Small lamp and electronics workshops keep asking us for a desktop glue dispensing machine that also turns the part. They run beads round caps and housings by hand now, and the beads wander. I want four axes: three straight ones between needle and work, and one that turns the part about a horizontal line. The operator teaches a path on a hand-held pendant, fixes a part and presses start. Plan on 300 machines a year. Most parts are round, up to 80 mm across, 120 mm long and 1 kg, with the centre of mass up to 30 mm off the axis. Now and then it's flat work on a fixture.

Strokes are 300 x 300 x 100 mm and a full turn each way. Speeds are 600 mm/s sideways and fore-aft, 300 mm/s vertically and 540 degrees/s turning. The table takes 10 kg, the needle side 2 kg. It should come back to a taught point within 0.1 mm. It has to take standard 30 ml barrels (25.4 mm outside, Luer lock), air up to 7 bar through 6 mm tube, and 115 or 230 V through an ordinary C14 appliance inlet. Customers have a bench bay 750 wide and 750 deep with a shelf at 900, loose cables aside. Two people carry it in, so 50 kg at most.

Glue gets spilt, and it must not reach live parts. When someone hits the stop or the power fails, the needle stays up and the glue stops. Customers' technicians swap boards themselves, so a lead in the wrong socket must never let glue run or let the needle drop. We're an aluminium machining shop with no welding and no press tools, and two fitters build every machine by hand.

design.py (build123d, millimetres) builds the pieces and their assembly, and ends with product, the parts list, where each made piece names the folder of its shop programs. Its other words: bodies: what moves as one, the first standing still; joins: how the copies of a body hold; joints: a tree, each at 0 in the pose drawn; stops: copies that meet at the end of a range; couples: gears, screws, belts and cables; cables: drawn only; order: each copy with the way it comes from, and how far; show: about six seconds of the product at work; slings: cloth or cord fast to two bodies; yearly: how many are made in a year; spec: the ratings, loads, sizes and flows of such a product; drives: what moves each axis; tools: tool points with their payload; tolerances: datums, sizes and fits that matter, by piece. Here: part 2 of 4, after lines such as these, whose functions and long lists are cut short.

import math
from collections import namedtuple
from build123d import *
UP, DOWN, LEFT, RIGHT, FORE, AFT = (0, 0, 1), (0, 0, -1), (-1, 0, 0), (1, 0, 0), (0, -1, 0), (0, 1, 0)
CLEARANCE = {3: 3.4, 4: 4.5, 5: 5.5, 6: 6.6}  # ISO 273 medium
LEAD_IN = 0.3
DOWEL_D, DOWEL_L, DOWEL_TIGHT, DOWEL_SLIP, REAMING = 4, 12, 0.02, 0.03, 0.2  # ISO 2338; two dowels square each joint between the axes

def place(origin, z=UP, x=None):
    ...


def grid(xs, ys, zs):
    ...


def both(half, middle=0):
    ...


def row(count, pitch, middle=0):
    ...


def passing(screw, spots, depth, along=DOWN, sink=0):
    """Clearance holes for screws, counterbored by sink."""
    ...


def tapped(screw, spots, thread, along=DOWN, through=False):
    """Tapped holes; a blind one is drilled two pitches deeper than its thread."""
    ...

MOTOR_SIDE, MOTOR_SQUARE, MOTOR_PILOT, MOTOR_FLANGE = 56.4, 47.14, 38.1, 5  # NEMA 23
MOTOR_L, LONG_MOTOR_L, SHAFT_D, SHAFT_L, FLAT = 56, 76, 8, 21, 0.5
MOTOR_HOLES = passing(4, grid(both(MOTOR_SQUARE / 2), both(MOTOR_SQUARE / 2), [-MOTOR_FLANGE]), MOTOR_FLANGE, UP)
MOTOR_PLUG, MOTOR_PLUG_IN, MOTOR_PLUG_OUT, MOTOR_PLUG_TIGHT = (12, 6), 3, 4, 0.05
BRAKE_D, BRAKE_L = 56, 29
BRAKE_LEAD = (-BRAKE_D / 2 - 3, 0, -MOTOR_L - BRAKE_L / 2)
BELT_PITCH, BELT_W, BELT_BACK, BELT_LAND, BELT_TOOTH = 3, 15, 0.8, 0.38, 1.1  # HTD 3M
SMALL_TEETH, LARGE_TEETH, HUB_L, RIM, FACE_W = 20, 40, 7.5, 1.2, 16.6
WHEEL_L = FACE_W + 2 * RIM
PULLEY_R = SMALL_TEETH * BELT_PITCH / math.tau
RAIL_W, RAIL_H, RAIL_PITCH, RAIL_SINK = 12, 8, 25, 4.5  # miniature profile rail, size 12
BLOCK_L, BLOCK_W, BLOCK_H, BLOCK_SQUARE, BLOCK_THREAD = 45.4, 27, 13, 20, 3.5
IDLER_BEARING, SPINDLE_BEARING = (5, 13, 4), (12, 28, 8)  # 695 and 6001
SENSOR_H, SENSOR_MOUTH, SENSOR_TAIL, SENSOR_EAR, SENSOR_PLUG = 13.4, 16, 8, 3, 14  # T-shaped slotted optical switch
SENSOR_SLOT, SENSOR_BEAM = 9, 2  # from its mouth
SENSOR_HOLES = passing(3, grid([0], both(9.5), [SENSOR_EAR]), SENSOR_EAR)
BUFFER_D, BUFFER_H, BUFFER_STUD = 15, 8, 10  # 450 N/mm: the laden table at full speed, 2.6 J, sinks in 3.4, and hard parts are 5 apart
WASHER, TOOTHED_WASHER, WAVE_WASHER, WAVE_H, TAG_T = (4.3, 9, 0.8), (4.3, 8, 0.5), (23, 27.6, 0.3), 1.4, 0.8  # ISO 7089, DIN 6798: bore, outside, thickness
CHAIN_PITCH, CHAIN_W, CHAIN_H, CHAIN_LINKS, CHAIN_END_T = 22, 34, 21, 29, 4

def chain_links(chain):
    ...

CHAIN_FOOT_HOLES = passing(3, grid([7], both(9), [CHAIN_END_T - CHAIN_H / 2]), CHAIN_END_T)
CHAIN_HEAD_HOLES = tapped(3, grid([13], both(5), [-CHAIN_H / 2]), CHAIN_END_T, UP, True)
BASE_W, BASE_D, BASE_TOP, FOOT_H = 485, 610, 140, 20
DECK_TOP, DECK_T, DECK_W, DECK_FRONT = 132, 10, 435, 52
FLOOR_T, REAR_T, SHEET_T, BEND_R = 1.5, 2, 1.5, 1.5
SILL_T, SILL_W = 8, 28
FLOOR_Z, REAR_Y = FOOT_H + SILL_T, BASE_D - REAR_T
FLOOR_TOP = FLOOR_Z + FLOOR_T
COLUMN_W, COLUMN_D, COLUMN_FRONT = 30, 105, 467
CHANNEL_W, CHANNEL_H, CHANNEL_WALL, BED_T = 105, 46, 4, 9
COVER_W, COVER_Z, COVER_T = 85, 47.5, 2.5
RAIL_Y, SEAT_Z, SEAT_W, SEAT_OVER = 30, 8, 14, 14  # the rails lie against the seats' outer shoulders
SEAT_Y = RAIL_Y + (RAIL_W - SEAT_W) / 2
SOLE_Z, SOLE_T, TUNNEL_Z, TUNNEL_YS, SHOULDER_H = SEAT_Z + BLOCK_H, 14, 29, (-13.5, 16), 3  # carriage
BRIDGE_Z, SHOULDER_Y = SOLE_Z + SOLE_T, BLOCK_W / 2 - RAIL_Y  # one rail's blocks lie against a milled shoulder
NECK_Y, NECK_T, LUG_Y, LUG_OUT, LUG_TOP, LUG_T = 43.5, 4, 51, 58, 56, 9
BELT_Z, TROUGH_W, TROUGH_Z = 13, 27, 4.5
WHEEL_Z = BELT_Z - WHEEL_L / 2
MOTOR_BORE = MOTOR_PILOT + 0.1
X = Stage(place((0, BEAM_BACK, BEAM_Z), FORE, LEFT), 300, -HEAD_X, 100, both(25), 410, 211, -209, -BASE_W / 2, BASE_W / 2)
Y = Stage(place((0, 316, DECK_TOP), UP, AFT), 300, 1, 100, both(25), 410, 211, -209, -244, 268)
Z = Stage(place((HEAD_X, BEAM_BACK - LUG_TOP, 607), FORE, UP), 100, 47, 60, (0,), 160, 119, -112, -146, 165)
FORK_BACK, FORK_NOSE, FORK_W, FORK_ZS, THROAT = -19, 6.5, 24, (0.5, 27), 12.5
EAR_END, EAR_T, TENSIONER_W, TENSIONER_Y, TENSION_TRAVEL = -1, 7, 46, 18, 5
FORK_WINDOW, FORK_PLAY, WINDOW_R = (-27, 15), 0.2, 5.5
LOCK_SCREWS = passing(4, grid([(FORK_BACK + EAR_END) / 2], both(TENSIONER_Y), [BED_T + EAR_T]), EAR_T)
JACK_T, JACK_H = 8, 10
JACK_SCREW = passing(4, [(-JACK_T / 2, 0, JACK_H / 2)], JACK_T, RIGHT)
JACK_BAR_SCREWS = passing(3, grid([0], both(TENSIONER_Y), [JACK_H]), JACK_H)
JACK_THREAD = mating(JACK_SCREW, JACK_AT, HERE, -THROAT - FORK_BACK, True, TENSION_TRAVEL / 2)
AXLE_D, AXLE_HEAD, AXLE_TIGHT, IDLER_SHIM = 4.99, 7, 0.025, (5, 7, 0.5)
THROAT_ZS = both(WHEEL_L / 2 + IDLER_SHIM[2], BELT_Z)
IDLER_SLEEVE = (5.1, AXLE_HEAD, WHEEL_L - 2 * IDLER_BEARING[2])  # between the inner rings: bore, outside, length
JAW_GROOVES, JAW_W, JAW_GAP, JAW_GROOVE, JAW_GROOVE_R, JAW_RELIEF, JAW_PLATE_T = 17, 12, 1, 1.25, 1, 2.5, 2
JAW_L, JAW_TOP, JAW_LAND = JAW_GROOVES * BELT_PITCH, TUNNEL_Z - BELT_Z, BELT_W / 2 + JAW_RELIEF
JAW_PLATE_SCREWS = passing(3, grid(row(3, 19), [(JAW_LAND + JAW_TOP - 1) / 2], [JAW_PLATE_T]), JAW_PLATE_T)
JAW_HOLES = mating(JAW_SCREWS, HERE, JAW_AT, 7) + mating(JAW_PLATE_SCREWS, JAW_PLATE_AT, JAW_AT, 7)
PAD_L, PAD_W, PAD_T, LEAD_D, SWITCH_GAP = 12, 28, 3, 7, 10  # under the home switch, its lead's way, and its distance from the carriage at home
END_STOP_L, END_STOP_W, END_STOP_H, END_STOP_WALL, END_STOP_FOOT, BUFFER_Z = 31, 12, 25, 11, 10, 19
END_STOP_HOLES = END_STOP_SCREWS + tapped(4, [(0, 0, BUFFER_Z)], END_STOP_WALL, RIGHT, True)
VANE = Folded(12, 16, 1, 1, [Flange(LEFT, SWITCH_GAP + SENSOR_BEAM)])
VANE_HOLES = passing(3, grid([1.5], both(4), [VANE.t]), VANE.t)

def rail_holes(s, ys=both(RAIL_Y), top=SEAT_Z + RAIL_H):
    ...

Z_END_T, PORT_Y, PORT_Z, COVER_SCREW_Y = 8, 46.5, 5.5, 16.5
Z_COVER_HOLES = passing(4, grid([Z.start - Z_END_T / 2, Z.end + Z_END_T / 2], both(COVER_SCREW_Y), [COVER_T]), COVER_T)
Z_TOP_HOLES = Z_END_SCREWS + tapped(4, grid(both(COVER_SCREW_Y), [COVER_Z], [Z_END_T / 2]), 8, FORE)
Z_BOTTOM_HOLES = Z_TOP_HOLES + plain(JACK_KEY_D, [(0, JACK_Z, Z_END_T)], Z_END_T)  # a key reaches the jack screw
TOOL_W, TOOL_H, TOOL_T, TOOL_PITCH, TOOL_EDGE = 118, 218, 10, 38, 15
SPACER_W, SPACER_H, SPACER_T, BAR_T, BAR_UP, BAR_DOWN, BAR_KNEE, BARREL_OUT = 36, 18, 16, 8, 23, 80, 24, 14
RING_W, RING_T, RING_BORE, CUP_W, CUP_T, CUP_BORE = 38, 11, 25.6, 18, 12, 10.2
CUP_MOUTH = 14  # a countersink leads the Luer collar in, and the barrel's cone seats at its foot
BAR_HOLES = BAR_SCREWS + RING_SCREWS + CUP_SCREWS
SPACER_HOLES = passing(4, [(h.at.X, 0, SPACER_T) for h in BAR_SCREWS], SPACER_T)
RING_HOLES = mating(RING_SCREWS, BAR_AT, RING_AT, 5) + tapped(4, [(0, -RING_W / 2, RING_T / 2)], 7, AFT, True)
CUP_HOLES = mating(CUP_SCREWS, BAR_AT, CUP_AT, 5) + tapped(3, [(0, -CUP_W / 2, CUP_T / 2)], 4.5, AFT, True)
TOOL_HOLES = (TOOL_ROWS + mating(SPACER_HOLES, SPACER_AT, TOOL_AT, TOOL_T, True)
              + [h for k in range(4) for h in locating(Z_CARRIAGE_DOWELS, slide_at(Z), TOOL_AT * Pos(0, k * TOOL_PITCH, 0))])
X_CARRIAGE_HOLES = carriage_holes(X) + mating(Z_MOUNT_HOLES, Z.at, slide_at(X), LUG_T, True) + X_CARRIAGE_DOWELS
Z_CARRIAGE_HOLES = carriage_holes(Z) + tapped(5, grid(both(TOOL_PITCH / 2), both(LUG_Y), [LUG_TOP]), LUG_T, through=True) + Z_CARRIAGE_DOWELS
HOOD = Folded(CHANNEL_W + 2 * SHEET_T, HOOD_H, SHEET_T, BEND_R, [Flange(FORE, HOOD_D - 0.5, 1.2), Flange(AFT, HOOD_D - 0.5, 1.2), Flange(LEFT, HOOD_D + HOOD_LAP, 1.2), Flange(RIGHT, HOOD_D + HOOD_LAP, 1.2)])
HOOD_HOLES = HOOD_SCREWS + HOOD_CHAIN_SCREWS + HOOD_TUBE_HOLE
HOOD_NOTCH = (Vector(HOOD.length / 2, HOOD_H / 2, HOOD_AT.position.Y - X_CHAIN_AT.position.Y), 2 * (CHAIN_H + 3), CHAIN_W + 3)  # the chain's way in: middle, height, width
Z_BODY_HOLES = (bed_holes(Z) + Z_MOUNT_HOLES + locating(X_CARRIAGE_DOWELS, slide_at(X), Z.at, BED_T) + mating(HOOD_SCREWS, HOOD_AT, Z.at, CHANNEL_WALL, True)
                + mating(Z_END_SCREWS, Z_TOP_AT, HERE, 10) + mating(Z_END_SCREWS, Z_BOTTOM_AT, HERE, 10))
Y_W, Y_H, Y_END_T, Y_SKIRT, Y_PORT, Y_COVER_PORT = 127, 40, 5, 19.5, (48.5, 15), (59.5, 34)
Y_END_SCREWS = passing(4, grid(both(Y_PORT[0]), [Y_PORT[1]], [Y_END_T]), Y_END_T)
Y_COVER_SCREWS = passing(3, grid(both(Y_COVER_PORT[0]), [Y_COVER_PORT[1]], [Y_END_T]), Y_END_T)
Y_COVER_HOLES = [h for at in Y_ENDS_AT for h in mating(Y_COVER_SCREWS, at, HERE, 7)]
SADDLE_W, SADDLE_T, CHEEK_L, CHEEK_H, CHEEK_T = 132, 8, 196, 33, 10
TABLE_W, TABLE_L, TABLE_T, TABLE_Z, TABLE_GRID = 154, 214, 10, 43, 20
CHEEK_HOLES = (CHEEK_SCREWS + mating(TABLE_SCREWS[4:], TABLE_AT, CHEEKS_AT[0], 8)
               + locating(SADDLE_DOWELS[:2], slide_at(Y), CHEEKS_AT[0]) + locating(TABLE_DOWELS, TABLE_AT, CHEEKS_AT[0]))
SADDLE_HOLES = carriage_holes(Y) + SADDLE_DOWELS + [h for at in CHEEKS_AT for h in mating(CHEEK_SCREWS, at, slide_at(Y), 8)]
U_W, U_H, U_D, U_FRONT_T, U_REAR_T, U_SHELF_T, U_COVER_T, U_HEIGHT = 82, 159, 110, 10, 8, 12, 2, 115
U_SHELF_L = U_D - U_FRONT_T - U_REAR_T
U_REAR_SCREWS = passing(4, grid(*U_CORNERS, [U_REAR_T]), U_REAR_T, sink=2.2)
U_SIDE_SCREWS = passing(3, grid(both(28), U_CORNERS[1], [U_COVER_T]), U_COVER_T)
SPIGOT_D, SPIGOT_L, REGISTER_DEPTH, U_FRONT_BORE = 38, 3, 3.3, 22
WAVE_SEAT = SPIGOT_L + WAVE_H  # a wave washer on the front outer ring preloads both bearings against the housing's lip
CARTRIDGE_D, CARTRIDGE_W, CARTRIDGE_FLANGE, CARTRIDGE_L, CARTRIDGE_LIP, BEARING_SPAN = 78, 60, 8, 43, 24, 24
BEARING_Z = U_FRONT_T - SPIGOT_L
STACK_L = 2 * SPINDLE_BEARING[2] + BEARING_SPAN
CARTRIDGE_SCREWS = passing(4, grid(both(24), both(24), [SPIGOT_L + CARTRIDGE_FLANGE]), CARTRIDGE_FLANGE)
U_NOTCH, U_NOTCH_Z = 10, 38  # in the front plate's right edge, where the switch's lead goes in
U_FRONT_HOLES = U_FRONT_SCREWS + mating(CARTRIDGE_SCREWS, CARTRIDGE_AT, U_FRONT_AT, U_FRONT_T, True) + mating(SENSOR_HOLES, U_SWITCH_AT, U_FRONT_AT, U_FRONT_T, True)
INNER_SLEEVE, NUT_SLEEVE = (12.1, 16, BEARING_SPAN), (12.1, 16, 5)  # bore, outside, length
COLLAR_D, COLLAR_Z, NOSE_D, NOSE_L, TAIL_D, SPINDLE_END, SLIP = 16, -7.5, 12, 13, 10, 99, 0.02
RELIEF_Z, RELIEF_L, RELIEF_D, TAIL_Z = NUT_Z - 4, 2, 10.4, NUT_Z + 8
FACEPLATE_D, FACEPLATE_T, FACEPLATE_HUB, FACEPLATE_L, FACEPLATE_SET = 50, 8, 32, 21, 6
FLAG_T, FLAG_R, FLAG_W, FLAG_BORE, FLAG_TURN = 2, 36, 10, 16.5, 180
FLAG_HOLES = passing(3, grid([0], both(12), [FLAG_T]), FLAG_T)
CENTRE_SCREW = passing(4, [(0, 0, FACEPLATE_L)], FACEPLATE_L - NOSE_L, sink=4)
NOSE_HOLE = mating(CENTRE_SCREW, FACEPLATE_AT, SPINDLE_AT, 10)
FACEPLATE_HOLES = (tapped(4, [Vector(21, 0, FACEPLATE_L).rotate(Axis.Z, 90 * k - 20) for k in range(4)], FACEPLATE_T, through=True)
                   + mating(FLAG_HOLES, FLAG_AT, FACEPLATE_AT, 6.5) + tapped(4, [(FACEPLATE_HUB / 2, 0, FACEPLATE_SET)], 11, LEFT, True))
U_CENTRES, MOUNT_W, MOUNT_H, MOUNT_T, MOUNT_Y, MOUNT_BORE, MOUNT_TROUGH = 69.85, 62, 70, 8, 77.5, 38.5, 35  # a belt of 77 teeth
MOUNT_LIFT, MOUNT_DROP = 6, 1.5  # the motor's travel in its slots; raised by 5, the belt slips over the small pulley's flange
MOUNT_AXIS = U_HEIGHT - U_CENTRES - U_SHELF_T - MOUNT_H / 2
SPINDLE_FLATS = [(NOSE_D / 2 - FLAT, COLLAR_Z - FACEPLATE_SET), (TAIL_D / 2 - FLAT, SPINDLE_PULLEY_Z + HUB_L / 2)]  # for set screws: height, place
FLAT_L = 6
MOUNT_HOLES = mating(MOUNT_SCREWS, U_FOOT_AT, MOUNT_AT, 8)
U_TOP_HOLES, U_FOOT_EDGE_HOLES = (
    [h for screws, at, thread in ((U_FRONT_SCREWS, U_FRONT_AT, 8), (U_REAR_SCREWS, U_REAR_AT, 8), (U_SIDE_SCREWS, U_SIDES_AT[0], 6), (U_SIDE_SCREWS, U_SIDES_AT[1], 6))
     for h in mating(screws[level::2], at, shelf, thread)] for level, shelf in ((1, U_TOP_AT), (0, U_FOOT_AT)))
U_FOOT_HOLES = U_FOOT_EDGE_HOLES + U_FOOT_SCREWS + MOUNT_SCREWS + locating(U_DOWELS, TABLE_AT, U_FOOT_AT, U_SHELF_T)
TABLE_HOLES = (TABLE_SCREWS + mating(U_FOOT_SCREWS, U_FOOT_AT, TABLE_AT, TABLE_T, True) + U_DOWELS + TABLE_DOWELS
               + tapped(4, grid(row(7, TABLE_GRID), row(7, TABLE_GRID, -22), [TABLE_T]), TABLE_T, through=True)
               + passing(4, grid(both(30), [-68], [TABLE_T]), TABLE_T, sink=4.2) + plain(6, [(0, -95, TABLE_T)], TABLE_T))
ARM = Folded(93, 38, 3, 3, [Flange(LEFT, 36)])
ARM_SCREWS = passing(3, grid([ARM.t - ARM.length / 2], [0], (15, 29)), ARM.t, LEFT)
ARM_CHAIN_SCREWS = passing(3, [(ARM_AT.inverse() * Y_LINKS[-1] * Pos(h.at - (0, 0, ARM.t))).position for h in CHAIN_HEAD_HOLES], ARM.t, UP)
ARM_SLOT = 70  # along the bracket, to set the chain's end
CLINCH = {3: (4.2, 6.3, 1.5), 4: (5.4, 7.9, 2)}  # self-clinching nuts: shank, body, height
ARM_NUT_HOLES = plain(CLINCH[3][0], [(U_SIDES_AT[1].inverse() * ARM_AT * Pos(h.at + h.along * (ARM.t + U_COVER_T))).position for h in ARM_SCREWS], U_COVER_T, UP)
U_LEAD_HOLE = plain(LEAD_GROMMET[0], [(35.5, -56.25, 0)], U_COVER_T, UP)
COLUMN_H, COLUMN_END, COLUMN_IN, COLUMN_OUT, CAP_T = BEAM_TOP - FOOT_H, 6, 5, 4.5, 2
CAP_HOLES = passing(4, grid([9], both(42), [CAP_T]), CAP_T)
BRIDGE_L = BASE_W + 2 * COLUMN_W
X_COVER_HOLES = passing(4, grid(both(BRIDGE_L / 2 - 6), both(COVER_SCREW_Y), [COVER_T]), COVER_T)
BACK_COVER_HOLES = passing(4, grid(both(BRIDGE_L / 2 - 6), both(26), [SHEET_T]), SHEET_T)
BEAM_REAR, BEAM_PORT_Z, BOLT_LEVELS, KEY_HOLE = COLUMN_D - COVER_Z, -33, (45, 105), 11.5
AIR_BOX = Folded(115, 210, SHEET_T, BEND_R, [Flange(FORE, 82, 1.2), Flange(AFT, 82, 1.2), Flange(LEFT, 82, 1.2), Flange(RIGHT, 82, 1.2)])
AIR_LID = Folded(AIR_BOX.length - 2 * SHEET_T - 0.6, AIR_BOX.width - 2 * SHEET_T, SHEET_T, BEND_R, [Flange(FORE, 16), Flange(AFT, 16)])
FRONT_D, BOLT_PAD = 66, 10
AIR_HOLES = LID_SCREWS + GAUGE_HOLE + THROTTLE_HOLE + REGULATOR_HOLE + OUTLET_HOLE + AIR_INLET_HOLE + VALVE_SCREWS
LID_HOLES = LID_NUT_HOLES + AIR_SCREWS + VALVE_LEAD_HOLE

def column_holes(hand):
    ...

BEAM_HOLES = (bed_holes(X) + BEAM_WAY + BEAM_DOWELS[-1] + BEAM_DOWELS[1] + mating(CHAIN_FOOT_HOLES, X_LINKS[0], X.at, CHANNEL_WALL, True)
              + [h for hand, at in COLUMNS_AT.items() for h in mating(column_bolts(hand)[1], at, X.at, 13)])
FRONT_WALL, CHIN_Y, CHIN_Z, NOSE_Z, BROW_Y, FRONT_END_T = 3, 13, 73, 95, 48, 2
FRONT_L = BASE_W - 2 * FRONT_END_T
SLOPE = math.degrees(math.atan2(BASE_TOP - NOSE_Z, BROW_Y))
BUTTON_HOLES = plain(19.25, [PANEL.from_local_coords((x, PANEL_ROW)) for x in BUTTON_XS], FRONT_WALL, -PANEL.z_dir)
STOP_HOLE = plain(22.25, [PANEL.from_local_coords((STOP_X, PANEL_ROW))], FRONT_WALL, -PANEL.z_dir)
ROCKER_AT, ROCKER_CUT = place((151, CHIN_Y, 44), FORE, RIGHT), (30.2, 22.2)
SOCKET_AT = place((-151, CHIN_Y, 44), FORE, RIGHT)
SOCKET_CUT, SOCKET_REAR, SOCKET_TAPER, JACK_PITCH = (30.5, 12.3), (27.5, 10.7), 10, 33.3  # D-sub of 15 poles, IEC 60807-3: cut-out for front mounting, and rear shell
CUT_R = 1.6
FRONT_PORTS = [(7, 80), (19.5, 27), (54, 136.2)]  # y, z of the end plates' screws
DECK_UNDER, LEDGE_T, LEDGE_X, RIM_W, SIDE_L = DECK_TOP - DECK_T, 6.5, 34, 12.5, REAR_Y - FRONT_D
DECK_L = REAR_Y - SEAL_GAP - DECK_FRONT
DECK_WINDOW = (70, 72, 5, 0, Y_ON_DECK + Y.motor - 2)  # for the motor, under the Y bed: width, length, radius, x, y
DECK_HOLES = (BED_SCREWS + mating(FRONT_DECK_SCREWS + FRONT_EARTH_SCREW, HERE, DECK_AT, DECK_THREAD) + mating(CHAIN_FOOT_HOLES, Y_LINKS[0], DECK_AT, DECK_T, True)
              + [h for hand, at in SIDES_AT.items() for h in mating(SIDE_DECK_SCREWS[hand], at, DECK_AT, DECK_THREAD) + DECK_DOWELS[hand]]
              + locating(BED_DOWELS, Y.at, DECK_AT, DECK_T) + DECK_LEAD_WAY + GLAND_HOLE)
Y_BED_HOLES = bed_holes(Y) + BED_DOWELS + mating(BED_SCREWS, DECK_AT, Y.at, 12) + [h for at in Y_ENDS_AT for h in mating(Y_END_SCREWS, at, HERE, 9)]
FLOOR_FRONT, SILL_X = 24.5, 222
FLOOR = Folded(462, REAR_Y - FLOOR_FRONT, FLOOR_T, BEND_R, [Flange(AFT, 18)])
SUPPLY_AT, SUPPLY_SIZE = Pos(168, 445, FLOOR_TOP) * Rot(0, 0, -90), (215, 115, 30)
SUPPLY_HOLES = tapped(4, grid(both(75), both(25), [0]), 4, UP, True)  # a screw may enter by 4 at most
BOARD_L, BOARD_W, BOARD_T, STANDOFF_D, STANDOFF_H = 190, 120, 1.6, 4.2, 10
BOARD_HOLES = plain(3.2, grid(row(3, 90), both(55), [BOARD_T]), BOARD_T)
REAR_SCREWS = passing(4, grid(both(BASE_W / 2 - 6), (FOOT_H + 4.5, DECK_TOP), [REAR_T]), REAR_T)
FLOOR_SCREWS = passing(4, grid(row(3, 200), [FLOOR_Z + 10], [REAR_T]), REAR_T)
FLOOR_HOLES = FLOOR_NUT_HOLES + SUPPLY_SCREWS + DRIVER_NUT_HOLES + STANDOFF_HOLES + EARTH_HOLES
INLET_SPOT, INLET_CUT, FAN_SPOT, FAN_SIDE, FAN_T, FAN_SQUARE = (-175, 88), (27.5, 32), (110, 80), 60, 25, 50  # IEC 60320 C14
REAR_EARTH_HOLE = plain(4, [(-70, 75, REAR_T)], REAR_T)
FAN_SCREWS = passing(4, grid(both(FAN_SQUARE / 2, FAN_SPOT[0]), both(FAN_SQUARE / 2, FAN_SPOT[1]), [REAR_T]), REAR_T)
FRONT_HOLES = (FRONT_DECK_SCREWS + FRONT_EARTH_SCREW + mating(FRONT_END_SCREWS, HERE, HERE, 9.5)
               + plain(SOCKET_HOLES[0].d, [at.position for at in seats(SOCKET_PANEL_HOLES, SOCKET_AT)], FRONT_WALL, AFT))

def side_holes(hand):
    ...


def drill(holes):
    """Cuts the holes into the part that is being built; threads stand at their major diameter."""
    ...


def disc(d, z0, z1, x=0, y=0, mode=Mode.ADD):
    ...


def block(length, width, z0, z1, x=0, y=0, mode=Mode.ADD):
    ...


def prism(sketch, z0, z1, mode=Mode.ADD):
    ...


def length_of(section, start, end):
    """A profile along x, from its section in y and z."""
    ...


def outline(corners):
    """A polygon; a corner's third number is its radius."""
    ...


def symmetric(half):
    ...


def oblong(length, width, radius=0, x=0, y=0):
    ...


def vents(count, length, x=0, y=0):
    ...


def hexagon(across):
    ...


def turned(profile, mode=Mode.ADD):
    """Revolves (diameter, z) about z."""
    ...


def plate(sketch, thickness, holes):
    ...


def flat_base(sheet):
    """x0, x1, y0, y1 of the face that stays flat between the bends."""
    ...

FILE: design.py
def flange_root(sheet, flange):
    """The middle of the line where a flange's bend begins, and that line's length."""
    x0, x1, y0, y1 = flat_base(sheet)
    return {LEFT: ((x0, 0, 0), y1 - y0), RIGHT: ((x1, 0, 0), y1 - y0), FORE: ((0, y0, 0), x1 - x0), AFT: ((0, y1, 0), x1 - x0)}[flange.side]


def fold(sheet):
    """A sheet on z = 0 with flanges folded up; wings above the corner reliefs close the corners."""
    x0, x1, y0, y1 = flat_base(sheet)
    block(x1 - x0, y1 - y0, 0, sheet.t, (x0 + x1) / 2, (y0 + y1) / 2)
    outer = sheet.r + sheet.t
    for flange in sheet.flanges:
        root, span = flange_root(sheet, flange)
        across = Plane(root, x_dir=flange.side, z_dir=Vector(flange.side).cross(Vector(UP)))
        bend = outline([(-1, 0), (outer, 0, outer), (outer, flange.height), (sheet.r, flange.height), (sheet.r, sheet.t, sheet.r), (-1, sheet.t)])
        extrude(across * bend, amount=span / 2, both=True)
        if flange.wing:
            wing = outline([(sheet.r, outer + sheet.t), (outer, outer + sheet.t), (outer, flange.height), (sheet.r, flange.height)])
            extrude(across * wing, amount=span / 2 + flange.wing, both=True)


def folded(sheet, holes, openings=None):
    with BuildPart() as part:
        fold(sheet)
        if openings:
            prism(openings, 0, sheet.t, Mode.SUBTRACT)
        drill(holes)
    return part.part


# ---------------------------------------------------------------- base
def side_section(hand):
    step, ledge = (BASE_W - DECK_W) / 2 - 0.5, DECK_UNDER - LEDGE_T
    pads = [c for z in reversed(BOLT_LEVELS) for c in ((5, z + 9), (BOLT_PAD, z + 6), (BOLT_PAD, z - 6), (5, z - 9))]
    corners = [(0, FOOT_H, 1.5), (0, BASE_TOP, 1.5), (RIM_W, BASE_TOP, 1), (RIM_W, DECK_TOP), (step, DECK_TOP), (step, DECK_UNDER), (41, DECK_UNDER), (41, ledge),
               (step - 5, ledge), (step - 5, DECK_TOP - 6), (5, DECK_TOP - 6, 2), *pads, (5, FLOOR_Z, 3), (SILL_W, FLOOR_Z, 1), (SILL_W, FOOT_H, 1.5)]
    return Plane.XZ * outline([(-hand * c[0], *c[1:]) for c in corners])


def side_frame(hand):
    with BuildPart() as frame:
        extrude(side_section(hand), amount=SIDE_L, dir=AFT)
        drill(side_holes(hand))
    return frame.part


def make_left_side_frame():
    return side_frame(-1)


def make_right_side_frame():
    return side_frame(1)


FRONT_SKIN = [(CHIN_Y, FOOT_H), (CHIN_Y, CHIN_Z), (0, CHIN_Z, 3), (0, NOSE_Z, 8), (BROW_Y, BASE_TOP, 8), (FRONT_D, BASE_TOP)]


def front_section():
    under = NOSE_Z - FRONT_WALL / math.cos(math.radians(SLOPE))
    inner = [(y, under + y * math.tan(math.radians(SLOPE))) for y in (BROW_Y, FRONT_WALL)]
    back, ledge, root, lip = CHIN_Y + FRONT_WALL, DECK_UNDER - LEDGE_T, FLOOR_FRONT - 0.5, FLOOR_TOP + 0.5
    groove = [(back, lip + 2), (root + 5, lip + 2), (root + 5, lip + 0.5), (root + 3, lip), (root, lip), (root, FLOOR_Z),  # a ramp leads the floor's edge in
              (root + 9, FLOOR_Z), (root + 15, FLOOR_Z - 3), (root + 15, FLOOR_Z - 5), (back, FLOOR_Z - 5)]
    return outline(FRONT_SKIN + [(FRONT_D, DECK_TOP + 0.5), (DECK_FRONT - 0.5, DECK_TOP + 0.5), (DECK_FRONT - 0.5, DECK_UNDER), (FRONT_D, DECK_UNDER), (FRONT_D, ledge), (BROW_Y, ledge),
                                 *inner, (FRONT_WALL, 84), (11, 84, 2), (11, CHIN_Z + FRONT_WALL), (back, CHIN_Z + FRONT_WALL), *groove, (back, FOOT_H)])


def d_outline(width, height, radius):
    return outline(symmetric([(width / 2 - height * math.tan(math.radians(SOCKET_TAPER)), -height / 2, radius), (width / 2, height / 2, radius)]))


def front_windows():
    return [ROCKER_AT * oblong(*ROCKER_CUT, CUT_R), SOCKET_AT * d_outline(*SOCKET_CUT, CUT_R)]


def make_front_panel():
    with BuildPart() as front:
        length_of(front_section(), *both(FRONT_L / 2))
        for window in front_windows():
            extrude(window, amount=FRONT_WALL, dir=AFT, mode=Mode.SUBTRACT)
        drill(BUTTON_HOLES + STOP_HOLE + FRONT_HOLES)
    return front.part


def make_front_end_plate():
    return plate(outline(FRONT_SKIN + [(FRONT_D, FOOT_H)]), FRONT_END_T, passing(3, [(*p, FRONT_END_T) for p in FRONT_PORTS], FRONT_END_T))


def deck_outline():
    with BuildSketch() as sketch:
        Rectangle(DECK_W, DECK_L)
        add(oblong(*DECK_WINDOW), mode=Mode.SUBTRACT)
    return sketch.sketch


def make_deck():
    return plate(deck_outline(), DECK_T, DECK_HOLES)


def floor_vents():
    return vents(8, 90, -15, -150)


def make_floor():
    return folded(FLOOR, FLOOR_HOLES, floor_vents())


def make_rear_panel():
    with BuildPart() as panel:
        with BuildSketch():
            with Locations((0, (BASE_TOP + FOOT_H) / 2)):
                RectangleRounded(BASE_W, BASE_TOP - FOOT_H, 1.5)
            with Locations(INLET_SPOT):
                RectangleRounded(*INLET_CUT, 2, mode=Mode.SUBTRACT)
            for y, length in zip(row(7, 7), (30, 46, 54, 56, 54, 46, 30)):  # fan grille
                with Locations((FAN_SPOT[0], FAN_SPOT[1] + y)):
                    SlotOverall(length, 4, mode=Mode.SUBTRACT)
        extrude(amount=REAR_T)
        drill(REAR_SCREWS + FLOOR_SCREWS + FAN_SCREWS + REAR_EARTH_HOLE)
    return panel.part


def make_control_board():
    return plate(oblong(BOARD_L, BOARD_W), BOARD_T, BOARD_HOLES)


# ---------------------------------------------------------------- bridge
def column_section(hand):
    x0, x1, y = COLUMN_IN - COLUMN_W / 2, COLUMN_W / 2 - COLUMN_OUT, COLUMN_D / 2 - COLUMN_END
    half = [(x0, y, 2), (4.5, y, 1), (4.5, y - 9, 2), (x1, y - 9, 1)]  # the room inside, with a boss for the cap's screw
    with BuildSketch() as section:
        RectangleRounded(COLUMN_W, COLUMN_D, 1.5)
        add(outline([(hand * a, way * b, r) for way in (1, -1) for a, b, r in half[::way]]), mode=Mode.SUBTRACT)
    return section.sketch


def make_left_column():
    return plate(column_section(-1), COLUMN_H, column_holes(-1))


def make_right_column():
    return plate(column_section(1), COLUMN_H, column_holes(1))


def make_column_cap():
    return plate(oblong(COLUMN_W, COLUMN_D, 1.5), CAP_T, CAP_HOLES)


WALL_OUT, WALL_IN = CHANNEL_W / 2, CHANNEL_W / 2 - CHANNEL_WALL
TROUGH_SIDE = [(TROUGH_W / 2, BED_T, 0.5), (TROUGH_W / 2, TROUGH_Z, 0.5)]
CHANNEL_SIDE = [(WALL_OUT, CHANNEL_H, 1.5), (WALL_IN, CHANNEL_H, 1.5), (WALL_IN, BED_T, 1)] + TROUGH_SIDE


def beam_section():
    rear = [(WALL_IN, 0, 2), (WALL_IN, BEAM_PORT_Z + 5, 1), (WALL_IN - 9, BEAM_PORT_Z + 5, 3), (WALL_IN - 9, BEAM_PORT_Z - 5, 3), (WALL_IN, BEAM_PORT_Z - 5, 1), (WALL_IN, -BEAM_REAR + 0.5), (WALL_OUT, -BEAM_REAR + 0.5)]
    return outline(symmetric(rear + CHANNEL_SIDE))


def z_body_section():
    return outline(symmetric([(WALL_OUT, 0, 1)] + CHANNEL_SIDE))


def y_bed_section():
    edge, (inner, outer) = Y_W / 2, both(4.2, Y_PORT[0])
    return outline(symmetric([(edge, 0), (edge, Y_SKIRT), (edge - 3, Y_SKIRT), (edge - 3, 5, 1), (outer, 5, 1), (outer, Y_SKIRT, 2), (inner, Y_SKIRT, 2), (inner, BED_T)] + TROUGH_SIDE))


def rail_seats(s):
    with BuildSketch() as sketch:
        with GridLocations(0, 2 * SEAT_Y, 1, 2):
            SlotOverall(s.rail + SEAT_OVER, SEAT_W)
    return sketch.sketch


def fork_window(s):
    back, front = FORK_WINDOW
    return oblong(front - back, FORK_W + FORK_PLAY, WINDOW_R, s.idler + (back + front) / 2)


def stage_body(s, section, holes):
    with BuildPart() as body:
        length_of(section, s.start, s.end)
        prism(rail_seats(s), SEAT_Z, BED_T, Mode.SUBTRACT)
        prism(fork_window(s), 0, BED_T, Mode.SUBTRACT)
        disc(MOTOR_BORE, 0, BED_T, s.motor, mode=Mode.SUBTRACT)
        drill(holes)
    return body.part


def make_beam():
    return stage_body(X, beam_section(), BEAM_HOLES)


def make_y_bed():
    return stage_body(Y, y_bed_section(), Y_BED_HOLES)


def make_z_body():
    return stage_body(Z, z_body_section(), Z_BODY_HOLES)


def cover_section():
    return outline(symmetric([(COVER_W / 2, 0), (COVER_W / 2, 1.5, 0.5), (COVER_W / 2 - 14, COVER_T, 100)]))


def profile(section, start, end, holes):
    with BuildPart() as part:
        length_of(section, start, end)
        drill(holes)
    return part.part


def make_x_cover():
    return profile(cover_section(), *both(BRIDGE_L / 2), X_COVER_HOLES)


def make_z_cover():
    return profile(cover_section(), Z.start - Z_END_T, Z.end + Z_END_T, Z_COVER_HOLES)


def y_cover_section():
    edge, low = Y_W / 2, Y_COVER_PORT[1] - 4
    return outline(symmetric([(edge, Y_H, 2), (edge, low), (edge - 8, low, 1), (edge - 8, Y_H - 2.2, 1)]))


def make_y_cover():
    return profile(y_cover_section(), Y.start, Y.end, Y_COVER_HOLES)


def make_beam_back_cover():
    return plate(oblong(BRIDGE_L, CHANNEL_W, 2), SHEET_T, BACK_COVER_HOLES)


# ---------------------------------------------------------------- carriages and belt drives
def carriage_tunnel(stock=0, radius=()):
    (left, right), shoulder, sole = TUNNEL_YS, SHOULDER_Y - stock, SOLE_Z - stock
    return [(shoulder, sole), (shoulder, SOLE_Z - SHOULDER_H), (left, SOLE_Z - SHOULDER_H), (left, TUNNEL_Z, *radius), (right, TUNNEL_Z, *radius), (right, sole)]


def carriage_section(stock=0):
    """Two necks pass the slits beside the cover, and end in lugs. The extrusion has stock on soles, shoulder and lugs, which are milled."""
    neck, below, top = NECK_Y + NECK_T, LUG_TOP - LUG_T, LUG_TOP + stock
    side = [(neck, SOLE_Z - stock), (neck, below), (LUG_OUT, below, 1), (LUG_OUT, top), (NECK_Y, top), (NECK_Y, BRIDGE_Z)]
    return outline(carriage_tunnel(stock, [1]) + symmetric(side))


def saddle_section():
    edge, step = SOLE_Z + SADDLE_T, NECK_Y + NECK_T
    return outline(carriage_tunnel() + symmetric([(SADDLE_W / 2, SOLE_Z), (SADDLE_W / 2, edge), (step, edge), (step, BRIDGE_Z)]))


def make_x_carriage():
    return profile(carriage_section(), *both(X.carriage / 2), X_CARRIAGE_HOLES)


def make_z_carriage():
    return profile(carriage_section(), *both(Z.carriage / 2), Z_CARRIAGE_HOLES)


def make_y_saddle():
    return profile(saddle_section(), *both(Y.carriage / 2), SADDLE_HOLES)


def jaw_outline(top=JAW_TOP):
    return oblong(JAW_L + 1, top + BELT_W / 2, y=(top - BELT_W / 2) / 2)


def make_belt_clamp():
    face = JAW_W - JAW_GAP
    with BuildPart() as clamp:
        prism(jaw_outline(), 0, JAW_W)
        prism(jaw_outline(JAW_LAND), face, JAW_W, Mode.SUBTRACT)
        block(JAW_L + 1, JAW_RELIEF, face - JAW_GROOVE, face, y=JAW_LAND - JAW_RELIEF / 2, mode=Mode.SUBTRACT)
        with BuildSketch(Plane.XZ):
            with Locations((0, face)), GridLocations(BELT_PITCH, 0, JAW_GROOVES, 1):
                SlotOverall(2 * JAW_GROOVE, 2 * JAW_GROOVE_R, rotation=90)
        extrude(amount=BELT_W / 2, both=True, mode=Mode.SUBTRACT)
        drill(JAW_HOLES)
    return clamp.part


def make_clamp_plate():
    return plate(jaw_outline(JAW_TOP - 0.3), JAW_PLATE_T, JAW_PLATE_SCREWS)


def fork_outline():
    return oblong(FORK_NOSE - FORK_BACK, FORK_W, 2, (FORK_BACK + FORK_NOSE) / 2)


def ears_outline():
    with BuildSketch() as sketch:
        add(oblong(EAR_END - FORK_BACK, TENSIONER_W, x=(FORK_BACK + EAR_END) / 2))
        with Locations([(h.at.X, h.at.Y) for h in LOCK_SCREWS]):
            SlotCenterToCenter(TENSION_TRAVEL, CLEARANCE[4], mode=Mode.SUBTRACT)
    return sketch.sketch


def make_tensioner():
    (low, high), tip = FORK_ZS, IDLER_BEARING[0]
    with BuildPart() as fork:
        prism(fork_outline(), low, high)
        prism(ears_outline(), BED_T, BED_T + EAR_T)
        block(2 * THROAT, 2 * THROAT, *THROAT_ZS, mode=Mode.SUBTRACT)
        turned([(0, low), (tip, low), (tip, BELT_Z), (AXLE_HEAD, BELT_Z), (AXLE_HEAD, high - LEAD_IN), (AXLE_HEAD + 2 * LEAD_IN, high), (0, high)], Mode.SUBTRACT)
        drill(JACK_THREAD)
    return fork.part


def make_jack_bar():
    return plate(oblong(JACK_T, TENSIONER_W), JACK_H, JACK_SCREW + JACK_BAR_SCREWS)


def make_idler_axle():  # its head is pressed into the fork's roof until it bears on the upper inner ring
    (low, high), head, shoulder = FORK_ZS, AXLE_HEAD + AXLE_TIGHT, WHEEL_Z + WHEEL_L
    with BuildPart() as axle:
        turned([(0, low), (AXLE_D - 0.8, low), (AXLE_D, low + 0.4), (AXLE_D, shoulder), (head - 0.6, shoulder), (head, shoulder + 0.5), (head, high), (0, high)])
    return axle.part


def make_idler_sleeve():
    return sleeve(*IDLER_SLEEVE)


def end_stop_section():
    return Plane.XZ * outline([(0, 0), (END_STOP_L, 0), (END_STOP_L, END_STOP_FOOT), (END_STOP_WALL, END_STOP_FOOT), (END_STOP_WALL, END_STOP_H), (0, END_STOP_H)])


def make_end_stop():
    with BuildPart() as stop:
        extrude(end_stop_section(), amount=END_STOP_W / 2, both=True)
        drill(END_STOP_HOLES)
    return stop.part


def make_home_vane():
    with BuildPart() as vane:
        fold(VANE)
        drill(VANE_HOLES)
    return vane.part


def make_switch_pad():
    return plate(oblong(PAD_L, PAD_W, 1.5), PAD_T, SENSOR_HOLES)


# ---------------------------------------------------------------- Z head
def z_end_outline():
    return oblong(CHANNEL_W, COVER_Z, 1.5, y=COVER_Z / 2)


def make_z_top_plate():
    return plate(z_end_outline(), Z_END_T, Z_TOP_HOLES)


def make_z_bottom_plate():
    return plate(z_end_outline(), Z_END_T, Z_BOTTOM_HOLES)


def hood_vents():
    return vents(7, 60)


def make_z_motor_hood():
    middle, height, width = HOOD_NOTCH
    with BuildPart() as hood:
        fold(HOOD)
        with Locations(middle):
            Box(2 * SHEET_T, height, width, mode=Mode.SUBTRACT)
        prism(hood_vents(), 0, SHEET_T, Mode.SUBTRACT)
        drill(HOOD_HOLES)
    return hood.part


def sleeve(bore, outside, length):
    with BuildPart() as part:
        disc(outside, 0, length)
        disc(bore, 0, length, mode=Mode.SUBTRACT)
    return part.part


def tool_outline():
    return oblong(TOOL_W, TOOL_H, 3)


def make_tool_plate():
    return plate(tool_outline(), TOOL_T, TOOL_HOLES)


def make_holder_spacer():
    return plate(oblong(SPACER_W, SPACER_H), SPACER_T, SPACER_HOLES)


def bar_outline():
    return outline(symmetric([(CUP_W / 2, -BAR_DOWN), (CUP_W / 2, CUP_T - BAR_DOWN, 20), (SPACER_W / 2, -BAR_KNEE, 20), (SPACER_W / 2, BAR_UP)]))


def make_holder_bar():
    return plate(bar_outline(), BAR_T, BAR_HOLES)


def eye_outline(width):
    return outline(symmetric([(width / 2, -width / 2, width / 3), (width / 2, BARREL_OUT)]))


def make_holder_ring():
    with BuildPart() as ring:
        prism(eye_outline(RING_W), 0, RING_T)
        disc(RING_BORE, 0, RING_T, mode=Mode.SUBTRACT)
        chamfer(ring.faces().sort_by(Axis.Z)[-1].inner_wires().edges(), LEAD_IN)
        drill(RING_HOLES)
    return ring.part


def make_holder_cup():
    with BuildPart() as cup:
        prism(eye_outline(CUP_W), 0, CUP_T)
        with Locations((0, 0, CUP_T)):
            CounterSinkHole(CUP_BORE / 2, CUP_MOUTH / 2, counter_sink_angle=90)
        drill(CUP_HOLES)
    return cup.part


# ---------------------------------------------------------------- table and rotary unit
def y_end_outline():
    return outline(symmetric([(Y_W / 2, 0.3), (Y_W / 2, Y_H, 2)]))


def make_y_end_plate():
    return plate(y_end_outline(), Y_END_T, Y_END_SCREWS + Y_COVER_SCREWS)


def cheek_outline():
    return outline(symmetric([(CHEEK_L / 2, -CHEEK_H / 2, 5), (CHEEK_L / 2, CHEEK_H / 2)]))


def make_table_cheek():
    return plate(cheek_outline(), CHEEK_T, CHEEK_HOLES)


def table_outline():
    return oblong(TABLE_W, TABLE_L, 6)


def make_table():
    return plate(table_outline(), TABLE_T, TABLE_HOLES)


def make_rotary_front_plate():
    with BuildPart() as front:
        block(U_W, U_H, 0, U_FRONT_T)
        disc(U_FRONT_BORE, 0, U_FRONT_T, y=U_HEIGHT - U_H / 2, mode=Mode.SUBTRACT)
        disc(SPIGOT_D, 0, REGISTER_DEPTH, y=U_HEIGHT - U_H / 2, mode=Mode.SUBTRACT)
        disc(SPINDLE_BEARING[1], 0, WAVE_SEAT, y=U_HEIGHT - U_H / 2, mode=Mode.SUBTRACT)
        chamfer(front.faces().sort_by(Axis.Z)[0].inner_wires().edges(), LEAD_IN)
        with BuildSketch():
            with Locations((U_W / 2, U_NOTCH_Z - U_H / 2)):
                SlotOverall(2 * U_NOTCH, U_NOTCH)
        extrude(amount=U_FRONT_T, mode=Mode.SUBTRACT)
        drill(U_FRONT_HOLES)
    return front.part


def make_rotary_rear_plate():
    return plate(oblong(U_W, U_H), U_REAR_T, U_REAR_SCREWS)


def make_rotary_top_plate():
    return plate(oblong(U_W, U_SHELF_L), U_SHELF_T, U_TOP_HOLES)


def make_rotary_base_plate():
    return plate(oblong(U_W, U_SHELF_L), U_SHELF_T, U_FOOT_HOLES)

def make_rotary_left_cover():
    return plate(oblong(U_D, U_H - 1, 1), U_COVER_T, U_SIDE_SCREWS)


def make_rotary_right_cover():
    return plate(oblong(U_D, U_H - 1, 1), U_COVER_T, U_SIDE_SCREWS + ARM_NUT_HOLES + U_LEAD_HOLE)


def mount_outline():  # the slots let the motor down to tighten the belt
    with BuildSketch() as sketch:
        Rectangle(MOUNT_W, MOUNT_H)
        with Locations((0, MOUNT_AXIS + (MOUNT_LIFT - MOUNT_DROP) / 2)):
            SlotCenterToCenter(MOUNT_LIFT + MOUNT_DROP, MOUNT_BORE, rotation=90, mode=Mode.SUBTRACT)
            with GridLocations(MOTOR_SQUARE, MOTOR_SQUARE, 2, 2):
                SlotCenterToCenter(MOUNT_LIFT + MOUNT_DROP, CLEARANCE[4], rotation=90, mode=Mode.SUBTRACT)
    return sketch.sketch


def make_rotary_motor_plate():  # the belt leaves by a trough
    with BuildPart() as mount:
        prism(mount_outline(), 0, MOUNT_T)
        block(MOUNT_TROUGH, MOUNT_H / 2, TROUGH_Z, MOUNT_T, y=MOUNT_H / 4, mode=Mode.SUBTRACT)
        drill(MOUNT_HOLES)
    return mount.part


def make_bearing_housing():
    bore, spigot, back = SPINDLE_BEARING[1], SPIGOT_D - 2 * SLIP, SPIGOT_L + CARTRIDGE_FLANGE
    with BuildPart() as housing:
        turned([(bore + 1, 0), (spigot - 1, 0), (spigot, 0.5), (spigot, SPIGOT_L), (CARTRIDGE_D, SPIGOT_L), (CARTRIDGE_D, back), (SPIGOT_D, back), (SPIGOT_D, CARTRIDGE_L - 0.5),
                (SPIGOT_D - 1, CARTRIDGE_L), (CARTRIDGE_LIP, CARTRIDGE_L), (CARTRIDGE_LIP, STACK_L), (bore, STACK_L), (bore, 0.5)])
        block(CARTRIDGE_W, CARTRIDGE_W, 0, CARTRIDGE_L, mode=Mode.INTERSECT)
        drill(CARTRIDGE_SCREWS)
    return housing.part


def make_spindle():  # M12 x 1 between the relief and the tail
    d, nose, tail, tip = SPINDLE_BEARING[0], NOSE_D - SLIP, TAIL_D - SLIP, COLLAR_Z - NOSE_L
    with BuildPart() as spindle:
        turned([(0, tip), (nose - 1, tip), (nose, tip + 0.5), (nose, COLLAR_Z), (COLLAR_D, COLLAR_Z), (COLLAR_D, BEARING_Z), (d, BEARING_Z), (d, RELIEF_Z), (RELIEF_D, RELIEF_Z), (RELIEF_D, RELIEF_Z + RELIEF_L),
                (d, RELIEF_Z + RELIEF_L), (d, TAIL_Z - 1), (tail, TAIL_Z), (tail, SPINDLE_END - 0.5), (tail - 1, SPINDLE_END), (0, SPINDLE_END)])
        for height, z in SPINDLE_FLATS:
            block(2, d, *both(FLAT_L / 2, z), x=height + 1, mode=Mode.SUBTRACT)
        drill(NOSE_HOLE)
    return spindle.part


def make_inner_sleeve():
    return sleeve(*INNER_SLEEVE)


def make_nut_sleeve():
    return sleeve(*NUT_SLEEVE)


def make_faceplate():
    back = FACEPLATE_L - FACEPLATE_T
    with BuildPart() as faceplate:
        turned([(0, NOSE_L + 1), (NOSE_D, NOSE_L + 1), (NOSE_D, 0.5), (NOSE_D + 1, 0), (FACEPLATE_HUB, 0), (FACEPLATE_HUB, back), (FACEPLATE_D, back),
                (FACEPLATE_D, FACEPLATE_L - 0.5), (FACEPLATE_D - 1, FACEPLATE_L), (0, FACEPLATE_L)])
        drill(CENTRE_SCREW + FACEPLATE_HOLES)
    return faceplate.part


def make_rotary_vane():
    with BuildPart() as vane:
        disc(FACEPLATE_HUB, 0, FLAG_T)
        prism(oblong(FLAG_R, FLAG_W, 2, FLAG_R / 2), 0, FLAG_T)
        disc(FLAG_BORE, 0, FLAG_T, mode=Mode.SUBTRACT)
        drill(FLAG_HOLES)
    return vane.part


def arm_slot():
    end = max(ARM_CHAIN_SCREWS, key=lambda h: h.at.X).at
    with BuildSketch() as sketch:
        with Locations((end.X + 2 - ARM_SLOT / 2, end.Y)):
            SlotCenterToCenter(ARM_SLOT, CLEARANCE[3])
    return sketch.sketch


def make_chain_bracket():
    return folded(ARM, ARM_SCREWS, arm_slot())


def make_air_box():
    return folded(AIR_BOX, AIR_HOLES)


def make_air_box_cover():
    return folded(AIR_LID, LID_HOLES)


# ---------------------------------------------------------------- bought: fasteners and bearings
def cap_screw(d, length):  # ISO 4762
    head, key = {3: (5.5, 2.5), 4: (7, 3), 5: (8.5, 4), 6: (10, 5)}[d]
    with BuildPart() as screw:
        turned([(0, -length), (d, -length), (d, 0), (head, 0), (head, 0.9 * d), (0.9 * head, d), (0, d)])
        prism(hexagon(key), 0.45 * d, d, Mode.SUBTRACT)
    return screw.part


def button_screw(d, length):  # ISO 7380
    head, height, key = 1.9 * d, 0.55 * d, {3: 2, 4: 2.5}[d]
    with BuildPart() as screw:
        turned([(0, -length), (d, -length), (d, 0), (head, 0), (head, 0.15 * height), (0.85 * head, 0.55 * height), (0.5 * head, height), (0, height)])
        prism(hexagon(key), 0.35 * height, height, Mode.SUBTRACT)
    return screw.part


def set_screw(d, length):  # ISO 4026
    with BuildPart() as screw:
        turned([(0, 0), (d, 0), (d, 0.7 - length), (d - 1.4, -length), (0, -length)])
        prism(hexagon(d / 2), -2, 0, Mode.SUBTRACT)
    return screw.part


def nut(d, across, height):
    with BuildPart() as part:
        prism(hexagon(across), 0, height)
        disc(d, 0, height, mode=Mode.SUBTRACT)
    return part.part


def lock_nut(d, across):  # ISO 10511
    with BuildPart() as part:
        prism(hexagon(across), 0, 0.8 * d)
        disc(0.92 * across, 0, d + 1)
        disc(d, 0, d + 1, mode=Mode.SUBTRACT)
    return part.part


def clinch_nut(d):
    shank, body, height = CLINCH[d]
    with BuildPart() as part:
        turned([(d, -0.9), (shank, -0.9), (shank, 0), (body, 0), (body, height), (d, height)])
    return part.part


def make_earth_stud():
    with BuildPart() as stud:
        disc(4, 0, 12)
    return stud.part


def make_earth_lug():
    with BuildPart() as lug:
        disc(8, 0, TAG_T)
        block(14, 4, 0, TAG_T, x=-7)
        block(7, 4, 0, 4, x=-11)
        disc(4.3, 0, TAG_T, mode=Mode.SUBTRACT)
    return lug.part


def make_dowel():  # ISO 2338
    with BuildPart() as dowel:
        disc(DOWEL_D, 0, DOWEL_L)
        chamfer(dowel.edges().filter_by(GeomType.CIRCLE), 0.4)
    return dowel.part


def make_wave_washer():  # three waves, at their working height
    bore, outside, t = WAVE_WASHER
    swing, turns = (WAVE_H - t) / 2, [math.radians(10 * k) for k in range(36)]
    rims = [Edge.make_spline([(d / 2 * math.cos(a), d / 2 * math.sin(a), swing + swing * math.cos(3 * a)) for a in turns], periodic=True) for d in (bore, outside)]
    with BuildPart() as washer:
        extrude(Face.make_surface_from_curves(*rims), amount=t, dir=UP)
    return washer.part


def bearing_rings(bore, outside, width):
    race = bore + 0.32 * (outside - bore)
    return sleeve(bore, race, width), sleeve(race + 0.1, outside, width)


# ---------------------------------------------------------------- bought: guides and drives
def rail_section(play=0):
    side, waist = RAIL_W / 2 + play, RAIL_W / 2 - 1 + play
    return outline(symmetric([(side, 0), (side, 3.6), (waist, 4.6), (waist, 5.4), (side, 6.4), (side, RAIL_H + play)]))


def make_rail(s):
    with BuildPart() as rail:
        length_of(rail_section(), *both(s.rail / 2))
        with Locations([h.at for h in rail_holes(s, [0], RAIL_H)]):
            CounterBoreHole(1.75, 3, RAIL_SINK)
    return rail.part


BLOCK_HOLES = tapped(3, grid(both(BLOCK_SQUARE / 2), both(BLOCK_SQUARE / 2), [BLOCK_H]), BLOCK_THREAD, through=True)


def make_rail_block():
    with BuildPart() as part:
        block(32.4, BLOCK_W, 3, BLOCK_H)
        block(BLOCK_L, BLOCK_W - 1, 3, BLOCK_H - 0.5)  # end caps and wipers
        extrude(Plane.YZ * rail_section(0.03), amount=BLOCK_L, both=True, mode=Mode.SUBTRACT)
        drill(BLOCK_HOLES)
    return part.part


def motor_outline():
    with BuildSketch() as sketch:
        Rectangle(MOTOR_SIDE, MOTOR_SIDE)
        with GridLocations(MOTOR_SIDE, MOTOR_SIDE, 2, 2):  # room for the screws' heads
            RectangleRounded(19, 19, 4.8, mode=Mode.SUBTRACT)
    return sketch.sketch


def motor_socket(length):
    """The socket's mouth; z points out of it."""
    return place((0, -MOTOR_SIDE / 2 - MOTOR_PLUG_IN, 7 - length), FORE, RIGHT)


def make_motor_caps(length, threads=()):
    with BuildPart() as caps:
        prism(oblong(MOTOR_SIDE, MOTOR_SIDE, 4), -MOTOR_FLANGE, 0)
        disc(MOTOR_PILOT, 0, 1.6)
        prism(motor_outline(), -length, 14 - length)
        with Locations(motor_socket(length)):
            block(MOTOR_PLUG[0] + 2, MOTOR_PLUG[1] + 2, -2 * MOTOR_PLUG_IN, 0)
            block(*MOTOR_PLUG, -MOTOR_PLUG_IN, 0, mode=Mode.SUBTRACT)
        disc(SHAFT_D + 0.1, 4 - length, 1.6, mode=Mode.SUBTRACT)
        drill(threads or [h._replace(d=5.1) for h in MOTOR_HOLES])
    return caps.part


def make_motor_stator(length):
    with BuildPart() as stator:
        prism(motor_outline(), 14 - length, -MOTOR_FLANGE)
        disc(36, -length, 0, mode=Mode.SUBTRACT)
    return stator.part


def make_motor_rotor(length):
    with BuildPart() as rotor:
        disc(SHAFT_D, 4.1 - length, SHAFT_L)
        disc(35.4, 14.3 - length, -MOTOR_FLANGE - 0.3)
        block(2 * FLAT, SHAFT_D, 4, SHAFT_L, x=SHAFT_D / 2, mode=Mode.SUBTRACT)
    return rotor.part


def make_motor_brake():
    with BuildPart() as brake:
        turned([(0, -MOTOR_L), (BRAKE_D, -MOTOR_L), (BRAKE_D, -MOTOR_L - BRAKE_L, 2), (0, -MOTOR_L - BRAKE_L)])
        with Locations(place(BRAKE_LEAD, LEFT)):  # the lead's sleeve
            disc(6, -5, 0)
    return brake.part


def make_motor_plug():
    with BuildPart() as plug:
        block(MOTOR_PLUG[0], MOTOR_PLUG[1] + MOTOR_PLUG_TIGHT, -MOTOR_PLUG_IN, MOTOR_PLUG_OUT)
    return plug.part


def toothed_wheel(teeth, z):
    """Teeth and flanges of an HTD 3M pulley, from z up."""
    tip = teeth * BELT_PITCH / math.tau - BELT_LAND
    groove = [(tip - 0.07, -1.05), (tip - 1.25, -0.6), (tip - 1.25, 0.6), (tip - 0.07, 1.05)]
    prism(outline([tuple(Vector(p).rotate(Axis.Z, 360 * k / teeth))[:2] for k in range(teeth) for p in groove]), z + RIM, z + RIM + FACE_W)
    disc(2 * tip + 4.6, z, z + RIM)
    disc(2 * tip + 4.6, z + RIM + FACE_W, z + WHEEL_L)


def pulley_holes(bore, radius, z):
    depth = radius - bore / 2 + 1
    return tapped(4, [(radius, 0, z)], depth, LEFT, True) + tapped(4, [(0, radius, z)], depth, FORE, True)


HUB_D = 20
MOTOR_PULLEY_HOLES, SPINDLE_PULLEY_HOLES = pulley_holes(SHAFT_D, PULLEY_R, WHEEL_L / 2), pulley_holes(TAIL_D, HUB_D / 2, HUB_L / 2)


def make_motor_pulley():  # it has no hub: its set screws lie below the teeth
    with BuildPart() as pulley:
        toothed_wheel(SMALL_TEETH, 0)
        disc(SHAFT_D, 0, WHEEL_L, mode=Mode.SUBTRACT)
        drill(MOTOR_PULLEY_HOLES)
    return pulley.part


def make_spindle_pulley():
    with BuildPart() as pulley:
        disc(HUB_D, 0, HUB_L)
        toothed_wheel(LARGE_TEETH, HUB_L)
        disc(TAIL_D, 0, HUB_L + WHEEL_L, mode=Mode.SUBTRACT)
        drill(SPINDLE_PULLEY_HOLES)
    return pulley.part


def make_idler_pulley():
    seat, width = IDLER_BEARING[1] - 0.01, IDLER_BEARING[2]
    with BuildPart() as idler:
        toothed_wheel(SMALL_TEETH, 0)
        turned([(0, 0), (seat, 0), (seat, width), (seat - 2, width), (seat - 2, WHEEL_L - width), (seat, WHEEL_L - width), (seat, WHEEL_L), (0, WHEEL_L)], Mode.SUBTRACT)
    return idler.part


def make_belt(centres, first=SMALL_TEETH, second=SMALL_TEETH):
    """Round a pulley at the origin and another on +x."""
    r1, r2 = (teeth * BELT_PITCH / math.tau for teeth in (first, second))
    lean = math.asin((r1 - r2) / centres)
    run, wrap = centres * math.cos(lean), r2 * (math.pi - 2 * lean)
    total = 2 * run + wrap + r1 * (math.pi + 2 * lean)

    def point(s, out):  # s along the pitch line, clockwise from the top of the first pulley
        s %= total
        if s < run:
            return (r1 + out) * math.sin(lean) + s * math.cos(lean), (r1 + out) * math.cos(lean) - s * math.sin(lean)
        if s < run + wrap:
            turn = math.pi / 2 - lean - (s - run) / r2
            return centres + (r2 + out) * math.cos(turn), (r2 + out) * math.sin(turn)
        if s < 2 * run + wrap:
            x, y = point(2 * run + wrap - s, out)
            return x, -y
        turn = lean - math.pi / 2 - (s - 2 * run - wrap) / r1
        return (r1 + out) * math.cos(turn), (r1 + out) * math.sin(turn)

    tooth = [(-0.95, 0), (-0.45, BELT_TOOTH), (0.45, BELT_TOOTH), (0.95, 0)]
    back = [point(s, BELT_BACK) for s in (0, run, run + wrap / 2, run + wrap, 2 * run + wrap, run + (wrap + total) / 2)]
    inside = [point(k * BELT_PITCH + along, -BELT_LAND - depth) for k in range(round(total / BELT_PITCH)) for along, depth in tooth]
    with BuildLine() as outside:
        Line(back[0], back[1])
        ThreePointArc(back[1:4])
        Line(back[3], back[4])
        ThreePointArc(back[4], back[5], back[0])
    with BuildPart() as belt:
        prism(Face(outside.wire(), [Wire.make_polygon(inside)]), *both(BELT_W / 2))
    return belt.part


def make_buffer():
    with BuildPart() as buffer:
        turned([(0, -BUFFER_STUD), (4, -BUFFER_STUD), (4, 0), (BUFFER_D, 0), (BUFFER_D, BUFFER_H, 1), (0, BUFFER_H)])
    return buffer.part


def make_chain_link(pins=True, eyes=True):
    """Pins at the origin and eyes a pitch along x; the chain bends toward +z. An end link has a floor in place of one of them."""
    high, inner, split, waist = CHAIN_H / 2, CHAIN_W / 2 - 3, CHAIN_W / 2 - 1.4, both(CHAIN_PITCH / 4, CHAIN_PITCH / 2)
    x0, x1 = waist[0] if pins else 0, waist[1] if eyes else CHAIN_PITCH

    def cheek(round_at=None):
        with BuildSketch() as sketch:
            Polygon((x0, -high), (x1, -high), (x1, high), (CHAIN_PITCH / 2, high), (x0, high if pins else -2), align=None)
            for x in [0] * pins + [CHAIN_PITCH] * eyes:
                with Locations((x, 0)):
                    Circle(high) if x == round_at else Circle(high + 0.2, mode=Mode.SUBTRACT)
        return sketch.sketch

    with BuildPart() as link:
        for sketch, y0, y1 in ((cheek(0), inner, split - 0.1), (cheek(), split - 0.1, split), (cheek(CHAIN_PITCH), split, CHAIN_W / 2)):
            extrude(Plane.XZ.offset(y0) * sketch, amount=y1 - y0, dir=FORE)
        with Locations(Plane.XZ):
            if pins:
                disc(6, inner, CHAIN_W / 2 - 0.3)
            if eyes:
                disc(6.2, inner, CHAIN_W / 2, CHAIN_PITCH, mode=Mode.SUBTRACT)
            if pins and eyes:  # a slit in each cheek
                block(6, 1.5, inner, CHAIN_W / 2, CHAIN_PITCH / 2, 2.5 - high, Mode.SUBTRACT)
        mirror(about=Plane.XZ)
        floor = 1.5 if pins and eyes else CHAIN_END_T
        block(x1 - x0 - 4, 2 * inner, -high, floor - high, (x0 + x1) / 2 - 2)
        block(x1 - x0 + 3 * (pins + eyes), 2 * inner - 0.4, -high, floor - high, (x0 + x1 + 3 * (eyes - pins)) / 2)
        if pins and eyes:
            block(9, 2 * inner, high - 1.5, high, CHAIN_PITCH / 2 - 1)
        else:
            drill(CHAIN_HEAD_HOLES if pins else CHAIN_FOOT_HOLES)
    return link.part


def make_drag_chain(chain):
    link = make_chain_link().solid()
    return Compound([at * link for at in chain_links(chain)[1:-1]])


# ---------------------------------------------------------------- bought: electrics
def make_home_switch():
    with BuildPart() as switch:
        block(SENSOR_MOUTH + SENSOR_TAIL, 7, 0, SENSOR_H, x=(SENSOR_TAIL - SENSOR_MOUTH) / 2)
        prism(oblong(7, 26, 2), 0, SENSOR_EAR)
        block(2 * SENSOR_SLOT, 7, *both(2.5, SENSOR_H / 2), x=-SENSOR_MOUTH, mode=Mode.SUBTRACT)
        drill(SENSOR_HOLES)
    return switch.part


def make_switch_plug():
    with BuildPart() as plug:
        extrude(Plane.YZ.offset(SENSOR_TAIL) * oblong(5.5, 9, 2, y=SENSOR_H / 2), amount=SENSOR_PLUG)
    return plug.part


def supply_terminal(k):
    return (SUPPLY_SIZE[0] / 2 - 8, row(9, 9.5)[k], 18)


def make_power_supply():
    length, width, height = SUPPLY_SIZE
    with BuildPart() as supply:
        block(length, width, 0, height)
        block(34, width - 4, 8, height, x=length / 2, mode=Mode.SUBTRACT)
        block(12, 88, 8, 16, x=length / 2 - 8)
        for k in range(9):
            disc(6, 16, 18, *supply_terminal(k)[:2])
        with Locations((-8, 0, height)), GridLocations(10, 0, 16, 1):  # vents
            Box(4, 80, 2, mode=Mode.SUBTRACT)
        drill(SUPPLY_HOLES)
    return supply.part


DRIVER_TERMINALS = {"pulse": (-28, -46, 16), "power": (10, -46, 16), "motor": (30, -46, 16)}
